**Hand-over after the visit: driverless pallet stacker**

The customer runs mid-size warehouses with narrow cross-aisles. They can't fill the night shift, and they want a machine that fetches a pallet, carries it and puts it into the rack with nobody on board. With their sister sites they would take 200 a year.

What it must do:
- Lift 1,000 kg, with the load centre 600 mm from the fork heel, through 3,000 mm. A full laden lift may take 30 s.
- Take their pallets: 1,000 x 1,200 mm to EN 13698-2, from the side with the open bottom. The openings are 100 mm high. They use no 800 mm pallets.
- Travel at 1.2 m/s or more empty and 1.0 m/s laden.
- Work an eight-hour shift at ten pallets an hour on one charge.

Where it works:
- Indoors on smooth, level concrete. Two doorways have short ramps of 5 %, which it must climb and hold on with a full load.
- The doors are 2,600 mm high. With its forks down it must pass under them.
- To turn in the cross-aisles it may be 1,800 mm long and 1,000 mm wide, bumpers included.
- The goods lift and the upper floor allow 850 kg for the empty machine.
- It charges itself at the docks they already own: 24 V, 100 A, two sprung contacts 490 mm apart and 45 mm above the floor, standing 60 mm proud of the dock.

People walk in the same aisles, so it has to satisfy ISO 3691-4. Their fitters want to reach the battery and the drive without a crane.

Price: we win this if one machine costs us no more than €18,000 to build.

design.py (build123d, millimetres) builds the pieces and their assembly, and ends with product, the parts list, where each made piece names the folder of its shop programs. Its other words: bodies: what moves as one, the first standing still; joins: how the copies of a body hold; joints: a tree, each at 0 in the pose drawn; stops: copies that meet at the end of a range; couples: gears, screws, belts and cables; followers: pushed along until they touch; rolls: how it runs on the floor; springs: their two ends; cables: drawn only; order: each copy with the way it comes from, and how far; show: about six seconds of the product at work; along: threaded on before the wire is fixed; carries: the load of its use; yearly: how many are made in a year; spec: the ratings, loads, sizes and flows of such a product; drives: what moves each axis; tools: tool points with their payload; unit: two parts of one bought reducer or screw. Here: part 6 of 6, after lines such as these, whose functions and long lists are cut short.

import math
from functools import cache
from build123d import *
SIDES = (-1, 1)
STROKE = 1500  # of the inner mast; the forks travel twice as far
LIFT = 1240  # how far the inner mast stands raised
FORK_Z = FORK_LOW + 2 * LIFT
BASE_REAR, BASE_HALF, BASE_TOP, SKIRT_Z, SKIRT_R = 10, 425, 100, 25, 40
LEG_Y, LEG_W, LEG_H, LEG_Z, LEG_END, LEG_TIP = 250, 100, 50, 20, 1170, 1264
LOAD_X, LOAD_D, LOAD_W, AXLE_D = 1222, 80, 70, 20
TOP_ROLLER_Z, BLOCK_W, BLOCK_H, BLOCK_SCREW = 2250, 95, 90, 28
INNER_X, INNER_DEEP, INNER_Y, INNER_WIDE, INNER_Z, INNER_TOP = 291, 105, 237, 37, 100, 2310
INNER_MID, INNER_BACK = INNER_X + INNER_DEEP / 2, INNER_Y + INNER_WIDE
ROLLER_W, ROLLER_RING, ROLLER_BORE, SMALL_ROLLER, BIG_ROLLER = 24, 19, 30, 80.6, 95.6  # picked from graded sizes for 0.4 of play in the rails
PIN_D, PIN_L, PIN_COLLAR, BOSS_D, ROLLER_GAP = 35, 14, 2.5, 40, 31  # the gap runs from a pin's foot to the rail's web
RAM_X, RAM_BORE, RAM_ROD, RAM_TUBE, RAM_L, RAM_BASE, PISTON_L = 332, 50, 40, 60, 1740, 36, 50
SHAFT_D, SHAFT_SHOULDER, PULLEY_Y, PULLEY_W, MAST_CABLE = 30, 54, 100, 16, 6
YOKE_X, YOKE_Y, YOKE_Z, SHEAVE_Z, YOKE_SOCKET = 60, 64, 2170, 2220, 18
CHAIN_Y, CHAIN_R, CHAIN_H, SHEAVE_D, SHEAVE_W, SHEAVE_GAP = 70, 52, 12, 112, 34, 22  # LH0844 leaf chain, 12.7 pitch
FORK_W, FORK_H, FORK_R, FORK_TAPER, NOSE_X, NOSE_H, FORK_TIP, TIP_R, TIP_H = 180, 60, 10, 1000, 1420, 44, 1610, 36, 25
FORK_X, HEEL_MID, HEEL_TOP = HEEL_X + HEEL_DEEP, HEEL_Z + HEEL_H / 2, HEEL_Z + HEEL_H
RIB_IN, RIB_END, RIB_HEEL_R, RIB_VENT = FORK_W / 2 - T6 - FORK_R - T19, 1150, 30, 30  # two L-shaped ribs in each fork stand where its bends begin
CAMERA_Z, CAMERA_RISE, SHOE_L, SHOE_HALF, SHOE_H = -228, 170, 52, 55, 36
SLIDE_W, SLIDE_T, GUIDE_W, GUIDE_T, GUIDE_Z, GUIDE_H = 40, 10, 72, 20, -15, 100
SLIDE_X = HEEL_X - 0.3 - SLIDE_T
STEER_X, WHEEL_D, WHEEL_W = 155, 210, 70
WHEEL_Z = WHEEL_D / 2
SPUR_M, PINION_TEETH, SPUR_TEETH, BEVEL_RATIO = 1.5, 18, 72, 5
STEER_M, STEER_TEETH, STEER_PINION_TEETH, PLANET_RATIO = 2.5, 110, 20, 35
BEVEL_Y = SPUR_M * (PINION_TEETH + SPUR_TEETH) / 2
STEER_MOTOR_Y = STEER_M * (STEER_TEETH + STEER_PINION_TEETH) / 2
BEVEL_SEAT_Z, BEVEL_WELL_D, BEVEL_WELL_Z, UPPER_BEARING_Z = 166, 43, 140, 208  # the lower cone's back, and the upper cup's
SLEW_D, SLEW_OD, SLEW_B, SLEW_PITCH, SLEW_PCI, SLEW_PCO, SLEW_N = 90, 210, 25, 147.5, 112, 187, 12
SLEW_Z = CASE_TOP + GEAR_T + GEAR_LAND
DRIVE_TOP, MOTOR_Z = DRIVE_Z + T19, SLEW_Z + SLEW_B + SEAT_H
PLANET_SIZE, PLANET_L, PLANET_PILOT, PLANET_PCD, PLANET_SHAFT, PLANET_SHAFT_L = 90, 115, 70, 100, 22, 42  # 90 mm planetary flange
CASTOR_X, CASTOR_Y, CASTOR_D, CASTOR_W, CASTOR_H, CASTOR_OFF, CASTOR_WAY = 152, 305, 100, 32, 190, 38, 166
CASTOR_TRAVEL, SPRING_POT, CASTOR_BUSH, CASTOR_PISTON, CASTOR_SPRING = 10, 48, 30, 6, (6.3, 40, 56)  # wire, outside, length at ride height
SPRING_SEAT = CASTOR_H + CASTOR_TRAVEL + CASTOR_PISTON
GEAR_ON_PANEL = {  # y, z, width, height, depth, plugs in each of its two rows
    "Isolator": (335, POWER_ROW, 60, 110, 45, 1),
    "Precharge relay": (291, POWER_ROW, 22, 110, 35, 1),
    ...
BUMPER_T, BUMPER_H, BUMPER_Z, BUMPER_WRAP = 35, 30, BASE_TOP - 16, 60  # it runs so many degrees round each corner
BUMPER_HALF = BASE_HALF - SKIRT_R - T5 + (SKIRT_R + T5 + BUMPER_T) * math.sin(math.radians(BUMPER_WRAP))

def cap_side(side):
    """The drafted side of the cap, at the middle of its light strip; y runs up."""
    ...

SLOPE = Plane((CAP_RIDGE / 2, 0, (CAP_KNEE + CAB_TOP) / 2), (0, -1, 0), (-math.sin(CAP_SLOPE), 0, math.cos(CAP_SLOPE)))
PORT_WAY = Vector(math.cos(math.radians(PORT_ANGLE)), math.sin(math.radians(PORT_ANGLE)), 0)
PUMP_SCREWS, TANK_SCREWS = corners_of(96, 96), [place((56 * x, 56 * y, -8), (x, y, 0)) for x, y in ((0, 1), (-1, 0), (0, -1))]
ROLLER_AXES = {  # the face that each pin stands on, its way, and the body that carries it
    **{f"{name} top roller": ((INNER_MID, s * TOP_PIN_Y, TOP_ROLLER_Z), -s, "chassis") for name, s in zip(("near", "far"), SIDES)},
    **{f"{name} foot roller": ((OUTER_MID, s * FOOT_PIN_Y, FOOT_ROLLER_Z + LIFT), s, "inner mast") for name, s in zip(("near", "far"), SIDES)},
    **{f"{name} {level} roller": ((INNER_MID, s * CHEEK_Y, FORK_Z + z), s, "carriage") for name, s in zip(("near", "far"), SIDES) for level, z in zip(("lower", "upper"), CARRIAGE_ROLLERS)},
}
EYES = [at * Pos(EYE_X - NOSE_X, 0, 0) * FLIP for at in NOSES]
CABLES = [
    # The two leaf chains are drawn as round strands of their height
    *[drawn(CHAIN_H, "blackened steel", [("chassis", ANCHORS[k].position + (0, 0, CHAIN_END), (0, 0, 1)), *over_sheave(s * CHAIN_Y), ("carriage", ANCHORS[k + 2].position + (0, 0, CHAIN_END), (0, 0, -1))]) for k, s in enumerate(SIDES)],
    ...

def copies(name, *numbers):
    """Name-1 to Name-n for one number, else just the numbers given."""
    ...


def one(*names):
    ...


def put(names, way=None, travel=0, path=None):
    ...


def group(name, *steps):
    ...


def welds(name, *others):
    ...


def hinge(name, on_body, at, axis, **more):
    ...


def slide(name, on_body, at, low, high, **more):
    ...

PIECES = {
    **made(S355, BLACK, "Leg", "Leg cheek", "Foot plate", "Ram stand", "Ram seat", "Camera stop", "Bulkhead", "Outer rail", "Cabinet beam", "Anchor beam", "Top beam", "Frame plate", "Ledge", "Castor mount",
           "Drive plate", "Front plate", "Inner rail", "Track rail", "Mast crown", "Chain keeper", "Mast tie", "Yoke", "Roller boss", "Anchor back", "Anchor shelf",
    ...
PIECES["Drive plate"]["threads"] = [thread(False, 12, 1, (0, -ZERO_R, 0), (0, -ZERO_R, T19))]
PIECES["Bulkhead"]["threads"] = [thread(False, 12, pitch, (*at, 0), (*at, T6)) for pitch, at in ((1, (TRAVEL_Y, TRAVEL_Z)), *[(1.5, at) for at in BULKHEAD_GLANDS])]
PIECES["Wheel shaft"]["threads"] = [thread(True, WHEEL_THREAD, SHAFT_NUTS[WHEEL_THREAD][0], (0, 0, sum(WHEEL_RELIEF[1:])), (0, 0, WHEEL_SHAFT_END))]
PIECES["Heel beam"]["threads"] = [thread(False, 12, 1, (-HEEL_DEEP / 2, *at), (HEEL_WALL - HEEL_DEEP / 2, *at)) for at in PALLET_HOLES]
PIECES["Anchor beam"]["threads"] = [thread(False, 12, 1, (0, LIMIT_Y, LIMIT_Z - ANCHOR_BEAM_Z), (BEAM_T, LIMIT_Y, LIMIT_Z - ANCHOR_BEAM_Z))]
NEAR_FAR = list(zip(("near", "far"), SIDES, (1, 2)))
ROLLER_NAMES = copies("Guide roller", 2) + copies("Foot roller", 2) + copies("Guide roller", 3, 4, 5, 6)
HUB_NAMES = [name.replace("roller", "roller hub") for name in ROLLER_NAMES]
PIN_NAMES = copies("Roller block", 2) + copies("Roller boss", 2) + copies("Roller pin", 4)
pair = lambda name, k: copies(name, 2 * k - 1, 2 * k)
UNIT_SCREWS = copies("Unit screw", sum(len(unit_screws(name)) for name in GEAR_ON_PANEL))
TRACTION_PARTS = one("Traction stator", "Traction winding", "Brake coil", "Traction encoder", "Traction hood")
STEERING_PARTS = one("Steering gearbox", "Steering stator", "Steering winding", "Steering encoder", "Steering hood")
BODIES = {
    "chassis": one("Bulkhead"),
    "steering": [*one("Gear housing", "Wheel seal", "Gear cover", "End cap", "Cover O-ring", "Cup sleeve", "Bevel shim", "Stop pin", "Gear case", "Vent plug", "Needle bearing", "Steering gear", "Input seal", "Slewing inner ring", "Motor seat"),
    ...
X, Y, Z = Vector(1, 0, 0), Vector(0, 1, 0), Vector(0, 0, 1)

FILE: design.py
JOINTS = [
    hinge("steering", "chassis", (STEER_X, 0, SLEW_Z + SLEW_B / 2), Z, range=[-90, 90]),
    hinge("traction", "steering", (STEER_X, 0, WHEEL_Z), Y),
    slide("inner mast", "chassis", (INNER_MID, 0, TOP_ROLLER_Z), -LIFT, STROKE - LIFT),
    slide("carriage", "inner mast", (INNER_MID, 0, FORK_Z + 200), -LIFT, STROKE - LIFT),
    slide("camera", "carriage", (SLIDE_X + SLIDE_T / 2, 0, FORK_Z + GUIDE_Z + GUIDE_H / 2), 0, CAMERA_RISE),
    hinge("bevel shaft", "steering", (STEER_X, BEVEL_Y, UPPER_BEARING_Z), Z),
    hinge("traction rotor", "steering", (STEER_X, 0, MOTOR_Z), Z),
    hinge("steering pinion", "chassis", (STEER_X, STEER_MOTOR_Y, DRIVE_TOP), Z),
    hinge("steering rotor", "chassis", (STEER_X, STEER_MOTOR_Y, DRIVE_TOP + PLANET_L), Z),
    hinge("cable pulley", "inner mast", (RAM_X, PULLEY_Y, SHEAVE_Z + LIFT), Y),
    *[hinge(name, body, Vector(at) + Y * way * (PIN_COLLAR + ROLLER_RING / 2), Y) for name, (at, way, body) in ROLLER_AXES.items()],
    *[hinge(f"{side} sheave", "inner mast", (RAM_X, s * CHAIN_Y, SHEAVE_Z + LIFT), Y) for side, s, _ in NEAR_FAR],
    *[hinge(f"{side} load roller", "chassis", (LOAD_X, s * LEG_Y, LOAD_D / 2), Y) for side, s, _ in NEAR_FAR],
    *[slide(f"{side} castor stem", "chassis", (CASTOR_X, s * CASTOR_Y, CASTOR_H - CASTOR_BUSH / 2), -CASTOR_TRAVEL, CASTOR_TRAVEL, holds_by="load") for side, s, _ in NEAR_FAR],
    *[hinge(f"{side} castor", f"{side} castor stem", (CASTOR_X, s * CASTOR_Y, CASTOR_H - CASTOR_BUSH - CASTOR_TRAVEL - 10), Z) for side, s, _ in NEAR_FAR],
    *[hinge(f"{side} castor wheel", f"{side} castor", (CASTOR_X - CASTOR_OFF, s * CASTOR_Y, CASTOR_D / 2), Y) for side, s, _ in NEAR_FAR],
]

JOINS = [  # welds are MAG fillets, and single-bevel butts round the roller bosses; the weld nuts are projection-welded, and the cover's studs shot on
    *welds("Bulkhead-1", *[c for name in ("Leg", "Gear guard", "Outer rail", "Frame plate", "Ledge", "Castor mount", "Deck") for c in copies(name, 2)], *one("Ram seat", "Near side plate", "Far side plate")),
    *welds("Ram stand-1", *copies("Leg", 2), *copies("Gear guard", 2), *one("Camera stop", "Ram seat")),
    *welds("Cable post-1", *one("Cabinet beam", "Anchor beam")),
    *welds("Mast crown-1", "Yoke-1", *copies("Inner rail", 2), *copies("Track rail", 2), *copies("Chain keeper", 2)),
    *welds("Anchor back-1", "Anchor shelf-1"), *welds("Carriage cheek-2", "Wire lug-1"), *[[stud, "Blue cover-1", "weld"] for stud in copies("Cover stud", 2)],
    *welds("Battery tray-1", *copies("Tray nut", 4)), *welds("Near side plate-1", *copies("Cover nut", 3)), *welds("Far side plate-1", *copies("Cover nut", 4, 5, 6)),
    *[join for side, _, k in NEAR_FAR for join in (
        *welds(f"Leg-{k}", *pair("Leg cheek", k), f"Foot plate-{k}"),
        *welds(f"Outer rail-{k}", *one("Cabinet beam", "Anchor beam", "Top beam"), f"Foot plate-{k}", f"Front plate-{k}", f"Deck-{k}", f"{side.title()} side plate-1"),
        *welds(f"Frame plate-{k}", f"Deck-{k}", f"Ledge-{k}", f"Castor mount-{k}"),
        *welds(f"Deck-{k}", f"Front plate-{k}", *copies("Skirt lug", k, k + 2)),
        *welds(f"Inner rail-{k}", f"Track rail-{k}", f"Roller boss-{k}", "Mast tie-1"),
        *welds(f"Carriage cheek-{k}", "Brow beam-1", f"Heel spacer-{k}", f"Heel stub-{k}", *pair("Roller pin", k)),
        *welds("Heel beam-1", f"Chain lug-{k}", f"Inner rib-{k}"),
        *welds(f"Heel spacer-{k}", f"Fork-{k}", f"Inner rib-{k}"),
        *welds(f"Heel stub-{k}", f"Fork-{k}", f"Outer rib-{k}"),
        *welds(f"Fork-{k}", f"Outer rib-{k}", f"Inner rib-{k}", f"Nose plate-{k}", *pair("Nose cheek", k)),
        *welds(f"Nose plate-{k}", *pair("Nose cheek", k)),
        *[[ring, f"Load roller-{k}", "press"] for ring in pair("Load bearing outer ring", k)],
        *[[ring, f"Sheave-{k}", "press"] for ring in pair("Sheave bearing outer ring", k)],
        [f"Wheel bearing cone-{k}", "Wheel shaft-1", "press"],
        [f"Bevel bearing cone-{k}", "Bevel pinion-1", "press"],
        [f"Plate pin-{k}", f"Ledge-{k}", "press"],
        [f"Cover grip-{k}", "Blue cover-1", "snap"],
    )],
    ["Crown wheel-1", "Wheel shaft-1", "press"], ["Wheel bearing cup-1", "Gear housing-1", "press"], ["Wheel bearing cup-2", "Gear cover-1", "press"], ["Needle bearing-1", "Gear case-1", "press"],
    ["Wheel seal-1", "Gear housing-1", "press"], ["End cap-1", "Gear cover-1", "press"], ["Input seal-1", "Steering gear-1", "press"],
    *[join for k, pin in enumerate(PIN_NAMES, 1) for join in ([f"Roller circlip-{k}", pin, "snap"], [f"Thrust pad-{k}", pin, "press"])],
    *[[f"Axle circlip-{k}", f"Load axle-{k}", "snap"] for k in (1, 2)], *[[clip, "Sheave shaft-1", "snap"] for clip in copies("Sheave circlip", 3)],
    ["Grommet-1", "Camera shoe-1", "snap"], *[[ring, "Cable post-1", "snap"] for ring in copies("Post grommet", 2)], ["Post grommet-3", "Head housing-1", "snap"],
    ["Dowel-1", "Gear housing-1", "press"], ["Dowel-2", "Gear case-1", "press"], ["Dowel-3", "Gear case-1", "press"],
    ["Stop pin-1", "Steering gear-1", "press"], *[[pin, "Drive plate-1", "press"] for pin in copies("Stop pin", 2, 3)],
    ["Cable spring-1", "Spring eye-1", "linked"], ["Cable grip-1", "Cable spring-1", "linked"],
]


def bearing(name, k):
    return [f"{name} bearing outer ring-{k}", f"{name} bearing inner ring-{k}"]


def taper(name, k):
    return [f"{name} bearing cup-{k}", f"{name} bearing cone-{k}"]


def roller_steps(k):
    way = Y * list(ROLLER_AXES.values())[k - 1][1]
    return [put([ROLLER_NAMES[k - 1], HUB_NAMES[k - 1]], way, 26), put(f"Roller circlip-{k}", way, 8), put(f"Pad shim-{k}", way, 6), put(f"Thrust pad-{k}", way, 14)]


def each(steps):
    """The steps for the near side, then those for the far side."""
    return [step for _, s, k in NEAR_FAR for step in steps(s, k)]


NORMAL, UNDER_NOSE = SLOPE.z_dir, Plane(EYES[0]).z_dir
HOISTED = [name for body in ("inner mast", "near sheave", "far sheave", "cable pulley", "near foot roller", "far foot roller") for name in BODIES[body]
           if name not in (*one("Cylinder rod", "Piston seal", "Yoke set screw"), *copies("Stop screw", 2), *copies("Stop washer", 2))]  # the crane holds these a little higher while the cylinder is set in
ORDER = [
    # The chassis is welded up, with the fixed mast on it, and painted
    put(copies("Leg", 2)), put("Ram stand-1", Z, 60), put("Camera stop-1", X, 30), put(copies("Leg cheek", 4), X, 30), *each(lambda s, k: [put(f"Foot plate-{k}", Y * s, 20), put(f"Outer rail-{k}", Y * s, 20)]),
    put("Bulkhead-1", -X, 30), put(copies("Gear guard", 2), -X, 100), put("Ram seat-1", Z, 30), put(one("Cabinet beam", "Anchor beam", "Top beam"), -X, 40), put("Cable post-1", -X, 30), put(copies("Front plate", 2), X, 30),
    put(copies("Frame plate", 2), -X, 240), put(copies("Ledge", 2), Z, 20), put(copies("Deck", 2), -X, 160), put(copies("Skirt lug", 4), -Z, 70), put(copies("Castor mount", 2), -X, 240),
    *each(lambda s, k: [group(f"side plate {k}", put(f"{NEAR_FAR[k - 1][0].title()} side plate-1"), put(copies("Cover nut", *range(3 * k - 2, 3 * k + 1)), Y * -s, 8)), put(f"@side plate {k}", Y * s, 90)]),
    put("Mast guard-1", X, 140), put(copies("Guard washer", 4), X, 6), put(copies("Guard screw", 4), X, 14),
    # Running gear
    *each(lambda s, k: [
        group(f"load roller {k}", put(f"Load roller-{k}"), put(bearing("Load", 2 * k - 1), Y * s, 20), put(bearing("Load", 2 * k), Y * -s, 20)),
        put(f"@load roller {k}", -Z, 90), put(pair("Roller spacer", k), X, 70), put(f"Load axle-{k}", Y * s, 110), put(f"Axle circlip-{k}", Y * -s, 8), put(pair("Axle set screw", k), -Z, 12),
        group(f"castor {k}", put([f"Castor {part}-{k}" for part in ("plate", "spring", "stem", "fork", "wheel")]), put(f"Castor shim-{k}", Z, 85)), put(f"@castor {k}", -Z, 260)]),
    put(copies("Castor screw", 8), -Z, 190), put(copies("Fork buffer", 2), Z, 18),
    put(copies("Safety scanner", 2), -X, 110), put("Safety scanner-3", X, 90), put(copies("Scanner screw", 8), -Z, 58), put(copies("Scanner screw", 9, 10, 11, 12), Z, 58),
    put("Loop clamp-1", -X, 30), put(copies("Clamp screw", 2), -X, 38), put(copies("Cable gland", 2, 3), -X, 12), put("Proximity switch-3", -X, 45), put("Switch nut-3", -X, 32),
    # The drive module is built on the bench
    group("gear cover", put("Gear cover-1"), put("Wheel bearing cup-2", Y, 32), put("Cover O-ring-1", -Y, 8), put("Oil plug-1", Y, 12)),
    group("bevel shaft", put("Bevel pinion-1"), put("Pinion shim-1", Z, 95), put(taper("Bevel", 1), Z, 95), put("Bevel sleeve-1", Z, 80), put("Pinion shim-2", Z, 55), put("Cup sleeve-1", Z, 80), put(taper("Bevel", 2), Z, 55)),
    group("drive unit", put("Gear housing-1"), put("Wheel bearing cup-1", -Y, 30), put("Wheel bearing cone-1", -Y, 30), put("Wheel seal-1", -Y, 12), put("Wheel shaft-1", -Y, 90), put("Crown shim-1", Y, 62),
          put("Crown key-1", path=[-X * 6, Y * 60]), put("Crown wheel-1", Y, 62), put("Crown shim-2", Y, 30), put("@gear cover", Y, 35), put(copies("Gear cover screw", 6), Y, 22),
          put("Wheel bearing cone-2", Y, 32), put("Wheel shaft nut-1", Y, 15), put("End cap-1", Y, 12),
          put("@bevel shaft", Z, 80), put("Bevel shim-1", Z, 40), put("Dowel-1", Z, 12), put("Gear case-1", Z, 45), put(copies("Housing screw", 4), Z, 60), put("Needle bearing-1", Z, 42),
          put("Spur key-1", path=[X * 4, Z * 40]), put("Spur wheel-1", Z, 40), put("Pinion nut-1", Z, 12),
          put(copies("Dowel", 2, 3), Z, 12), put("Steering gear-1", Z, 15), put(copies("Case screw", 6), Z, 36), put("Input seal-1", Z, 14), put("Stop pin-1", Z, 24), put(["Oil plug-2", "Vent plug-1"], -Y, 12),
          put("Wheel key-1", -X, 10), put(one("Wheel centre", "Tyre"), -Y, 65), put("Wheel washer-1", -Y, 10), put("Wheel screw-1", -Y, 33)),
    group("traction motor", put(TRACTION_PARTS + one("Traction rotor", "Brake disc")), put("Pinion key-1", X, 10), put("Motor pinion-1", -Z, 45), put("Motor set screw-1", -Y, 10)),
    group("steering motor", put(STEERING_PARTS + one("Steering output", "Steering rotor")), put("Steering key-1", X, 10), put("Steering pinion-1", -Z, 46), put("Steering washer-1", -Z, 6), put("Steering end screw-1", -Z, 24)),
    group("drive module", put("Drive plate-1"), put(copies("Stop pin", 2, 3), Z, 44), put(one("Slewing outer ring", "Slewing inner ring"), -Z, 30), put(copies("Outer ring screw", SLEW_N), -Z, 42),
          put("@drive unit", -Z, 40), put("Motor seat-1", Z, 32), put(copies("Inner ring screw", SLEW_N), Z, 66), put("@traction motor", Z, 115), put(copies("Traction motor screw", 4), Z, 270),
          put("@steering motor", Z, 80), put(copies("Steering motor screw", 4), Z, 22), put("Proximity switch-1", Z, 45), put("Switch nut-1", Z, 18)),
    # The inner mast goes into the fixed mast from above; after the cylinder, the carriage goes into it from below
    group("camera", put("Slide bar-1"), put("Camera shoe-1", X, 10), put(copies("Shoe screw", 2), X, 12), put("Grommet-1", -X, 8), put("Depth camera-1", X, 45), put(copies("Camera screw", 2), -Z, 10), put("Slide stop-1", -X, 12)),
    group("carriage", put("Heel beam-1"), *each(lambda s, k: [*[put(f"{name}-{k}", Y * s, 20) for name in ("Inner rib", "Heel spacer", "Carriage cheek", "Heel stub", "Outer rib")], put(pair("Roller pin", k), Y * s, 18)]),
          put("Brow beam-1", X, 60), put(copies("Chain lug", 2), -X, 20), put("Wire lug-1", -Y, 20), put(copies("Fork", 2), Z, 130), put(copies("Nose plate", 2), X, 20), put(copies("Nose cheek", 4), -Z, 45),
          *[step for k in (5, 6, 7, 8) for step in roller_steps(k)], put("Wire end-1", -Z, 12), put("Spring eye-1", Z, 15),
          put(copies("Photo eye", 2), UNDER_NOSE, 45), put(copies("Eye screw", 4), UNDER_NOSE, 22), put(copies("Pallet sensor", 2), -X, 65), put(copies("Sensor nut", 2), -X, 12),
          put("@camera", -X, 90), put("Slide guide-1", -X, 25), put(copies("Guide screw", 4), -X, 32), put("Junction box-1", Z, 20), put(copies("Junction screw", 2), Z, 12)),
    group("inner mast", put(copies("Inner rail", 2)), *each(lambda s, k: [put([f"Roller boss-{k}", f"Track rail-{k}"], Y * s, 30)]),
          put("Mast tie-1", -X, 20), put("Mast crown-1", Z, 20), put([*one("Yoke"), *copies("Chain keeper", 2)], -Z, 20), *roller_steps(3), *roller_steps(4),
          *each(lambda s, k: [put(f"Stop washer-{k + 2}", Y * -s, 8), put(f"Stop screw-{k + 2}", Y * -s, 14)]), put("Sheave shaft-1", path=[-Y * 145, X * 100]), put("Yoke set screw-2", X, 20),
          *each(lambda s, k: [group(f"sheave {k}", put(f"Sheave-{k}"), put(bearing("Sheave", 2 * k - 1), -Y, 20), put(bearing("Sheave", 2 * k), Y, 20)), put(f"@sheave {k}", Y * s, 65), put(f"Sheave circlip-{k}", Y * s, 30)]),
          put("Cable pulley-1", Y, 25), put("Sheave circlip-3", Y, 8)),
    put("@inner mast", Z, 1000),
    *each(lambda s, k: [group(f"top roller {k}", put(f"Roller block-{k}"), put(f"Support ring-{k}", Y * -s, 28), *roller_steps(k)), put(f"@top roller {k}", path=[Z * 110, Y * s * 60]), put(pair("Block screw", k), Y * s, 32)]),
    # Cylinder and chains
    group("anchor bracket", put("Anchor shelf-1"), put("Anchor back-1", -Z, 20), put("Cable gland-1", Z, 12)),
    group("cylinder", put([*one("Cylinder barrel", "Cylinder rod", "Piston seal"), *copies("Rod seal", 2)]), put("@anchor bracket", Z, 1500)),
    put("@cylinder", path=[Z * 13, X * 200]) | {"aside": {name: [0, 0, 40] for name in HOISTED}}, put(copies("Cylinder screw", 2), Z, 28), put(copies("Anchor screw", 4), X, 28), put("Yoke set screw-1", X, 22),
    put("@carriage", path=[-Z * 1760, X * 300]), *each(lambda s, k: [put(f"Stop {part}-{k}", path=[Y * -s * 50, X * 150]) for part in ("washer", "screw")]),
    *[group(f"anchor {k}", put(f"Chain anchor-{k}"), put(f"Anchor lock nut-{k}", -Z, 62)) for k in (1, 2, 3, 4)],
    *[put(f"@anchor {k}", Z, 50) for k in (1, 2, 3, 4)], put(copies("Anchor nut", 2), path=[-Z * 40, X * 200]), put(copies("Anchor nut", 3, 4), -Z, 40),
    put("Proximity switch-2", -X, 45), put("Switch nut-2", -X, 18), put("Height encoder-1", X, 80), put(copies("Encoder screw", 2), path=[Z * 100, X * 140]),
    put("Cable spring-1") | {"in_place": "opened"}, put("Cable grip-1") | {"in_place": "threaded"},
    group("power pack", put("Valve block-1"), put("Oil tank-1", -Z, 280), *[put(f"Tank screw-{k}", Plane(at).z_dir, 14) for k, at in enumerate(TANK_SCREWS, 1)],
          put("Pump motor-1", Z, 10), put(copies("Pump screw", 4), Z, 22), put(one("Lowering valve", "Pressure sensor"), -X, 24)),
    put("@power pack", -X, 260), put(copies("Pack screw", 4), -X, 18), put("Hose fitting-1", path=[PORT_WAY * 20, Z * 60, X * 180]), put("Hose fitting-2", -Z, 12),
    # Electrics
    group("tray", put("Battery tray-1"), put(copies("Tray nut", 4), -Z, 8)), put("@tray", -X, 220), put(copies("Tray screw", 6), -X, 14), put("Battery-1", -X, 220), put(copies("Battery screw", 4), Z, 18), put(copies("Panel post", 6), -X, 12),
    group("panel", put("Electrical panel-1"), put(one(*GEAR_ON_PANEL, "Isolator handle"), -X, 20), put(UNIT_SCREWS, -X, 12), put(copies("Board post", 4), -X, 8), put("Interface board-1", -X, 10), put(copies("Board screw", 4), -X, 8)),
    put("@panel", -X, 240), put(copies("Panel screw", 6), -X, 18),
    group("mast head", put("Head housing-1"), put("Navigation lidar-1", X, 80), put(copies("Lidar screw", 2), Z, 12), put(one("Green lamp", "White lamp"), Z, 35), put(copies("Lamp nut", 2), -Z, 32)),
    put("@mast head", -X, 60), put(copies("Head screw", 4), -X, 14), *each(lambda s, k: [put(f"Post grommet-{k}", Y * s, 8)]), put("Post grommet-3", Z, 8),
    # The drive module slides in from behind on its wheel, under the battery; then the skirt and the covers go on
    put("@drive module", -X, 300), put(copies("Plate pin", 2), path=[Z * 44, -X * 130]),
    put("Drive screw-3", path=[Z * 44, -X * 270]), put("Drive screw-4", path=[Z * 44, Y * 10, -X * 270]), put(copies("Drive screw", 2), path=[Z * 44, -X * 100]),
    group("contacts", put("Contact block-1"), put(copies("Charging contact", 2), -X, 30), put(copies("Contact nut", 2), X, 12)),
    group("skirt", put("Skirt-1"), put(one("Bumper rail", "Bumper"), -X, 30), put(copies("Bumper screw", 4), X, 14), put("@contacts", -X, 25), put(copies("Contact screw", 2), -X, 14)),
    put("@skirt", -X, 380), put(copies("Skirt screw", 2), -X, 18), *each(lambda s, k: [put(f"Skirt screw-{k + 2}", Y * s, 18)]),
    group("blue cover", put("Blue cover-1"), *each(lambda s, k: [put(f"Cover stud-{k}", Y * -s, 14)]), put(copies("Cover grip", 2), -X, 28)),
    put("@blue cover", -X, 220), *each(lambda s, k: [put(copies("Cover screw", *range(3 * k - 2, 3 * k + 1)), Y * s, 12)]),
    group("cap", put("Cap-1"), put("Console plate-1", -Z, 180), put(one("Display", "Screen"), NORMAL, 20), put(copies("Display screw", 4), -NORMAL, 14),
          *[put([f"Stop button-{k}", f"Stop button head-{k}"], NORMAL, 65) for k in (1, 2)], put([*one("Key switch", "Reset button", "Speaker"), *copies("Aerial", 2)], NORMAL, 45),
          put([*copies("Button nut", 3), *copies("Aerial nut", 2)], -NORMAL, 42), put(copies("Stop button nut", 2), -NORMAL, 60),
          *each(lambda s, k: [put([f"White lens-{k}", f"Red lens-{k}"], cap_side(s).z_dir, 10), put(copies("Lamp spacer", *range(4 * k - 3, 4 * k + 1)), -cap_side(s).z_dir, 10),
                              put(f"Lamp board-{k}", -cap_side(s).z_dir, 10), put(copies("Lens screw", *range(4 * k - 3, 4 * k + 1)), -cap_side(s).z_dir, 15)])),
    put("@cap", Z, 220), put(copies("Cap washer", 4), Z, 4), put(copies("Cap screw", 4), Z, 14),
]

product = {
    "name": "Slim driverless pallet stacker",
    "yearly": 200,
    "pieces": PIECES,
    "bodies": BODIES,
    "joins": JOINS,
    "joints": JOINTS,
    "stops": [
        *[{"joint": "inner mast", "at": at, "between": one("Cylinder rod", "Cylinder barrel")} for at in (-LIFT, STROKE - LIFT)],
        # In service the chains, set at their anchors, end the carriage's travel with the cylinder's; these screws only catch an overrun
        {"joint": "carriage", "at": -LIFT, "between": ["Guide roller-3", "Stop screw-1"]},
        {"joint": "carriage", "at": STROKE - LIFT, "between": ["Guide roller-4", "Stop screw-3"]},
        {"joint": "camera", "at": 0, "between": one("Slide stop", "Slide guide")},
        *[{"joint": f"{side} castor stem", "at": way * CASTOR_TRAVEL, "between": [f"Castor stem-{k}", f"Castor plate-{k}"]} for side, _, k in NEAR_FAR for way in SIDES],
    ],
    "springs": [{"copy": f"Castor spring-{k}", "from": [f"{side} castor stem", [CASTOR_X, s * CASTOR_Y, SPRING_SEAT]], "to": ["chassis", [CASTOR_X, s * CASTOR_Y, SPRING_SEAT + CASTOR_SPRING[2]]]} for side, s, k in NEAR_FAR],
    "couples": [
        {"follows": "bevel shaft", "drive": "traction", "ratio": BEVEL_RATIO, "between": one("Bevel pinion", "Crown wheel"), "unit": True},  # a matched pair from a gear maker, set with shims
        {"follows": "traction rotor", "drive": "bevel shaft", "ratio": -SPUR_TEETH / PINION_TEETH, "between": one("Motor pinion", "Spur wheel")},
        {"follows": "steering pinion", "drive": "steering", "ratio": -STEER_TEETH / STEER_PINION_TEETH, "between": one("Steering pinion", "Steering gear")},
        {"follows": "steering rotor", "drive": "steering pinion", "ratio": PLANET_RATIO, "between": one("Steering rotor", "Steering output"), "unit": True},
        {"follows": "carriage", "drive": "inner mast", "ratio": 1, "cable": True},  # pulled by the two leaf chains
    ],
    "followers": [{"joint": "camera", "between": one("Camera shoe", "Camera stop"), "toward": -1}],
    "rolls": {"along": [1, 0, 0], "driven_by": "traction",
              "wheels": [["traction", "Tyre-1"], *[[f"{side} {joint}", f"{piece}-{k}"] for side, _, k in NEAR_FAR for joint, piece in (("load roller", "Load roller"), ("castor wheel", "Castor wheel"))]]},
    "drives": [
        {"joint": "traction", "by": one("Traction stator", "Traction rotor"), "rated": 88, "peak": 176, "speed": 820, "brake": True},  # 4.8 N m x 20 x 0.92, twice that at the drive's 160 A; 1.5 m/s
        {"joint": "steering", "by": one("Steering stator", "Steering rotor"), "rated": 210, "peak": 420, "speed": 93, "brake": False},  # 1.27 N m x 192.5 x 0.86
        {"joint": "inner mast", "by": one("Cylinder barrel", "Cylinder rod"), "rated": 28200, "peak": 28200, "speed": 60, "brake": True},  # the relief valve's 160 bar on a 50 bore x 0.9; its brake is the oil that the check and lowering valves trap
    ],
    "tools": [{"on": "Fork-1", "at": [FORK_X + RIB_HEEL_R + 600, 0, FORK_Z], "payload_kg": 1000}],
    "carries": [{"on": copies("Fork", 2), "newtons": 9810}],
    "cables": CABLES,
    "order": ORDER,
    "show": [
        {"move": {"inner mast": -LIFT}, "seconds": 1.5},
        {"move": {"traction": 300}, "seconds": 1},
        {"move": {"inner mast": STROKE - LIFT}, "seconds": 1.8},
        {"move": {"traction": 0}, "seconds": 0.9},
        {"move": {"steering": 90, "inner mast": 0}, "seconds": 0.7},
        {"move": {"steering": 0}, "seconds": 0.6},
    ],
    "spec": {"size": [FORK_TIP - BASE_REAR + BUMPER_T, round(2 * BUMPER_HALF), INNER_TOP + LIFT], "grams": 710000, "volts": 24},
}
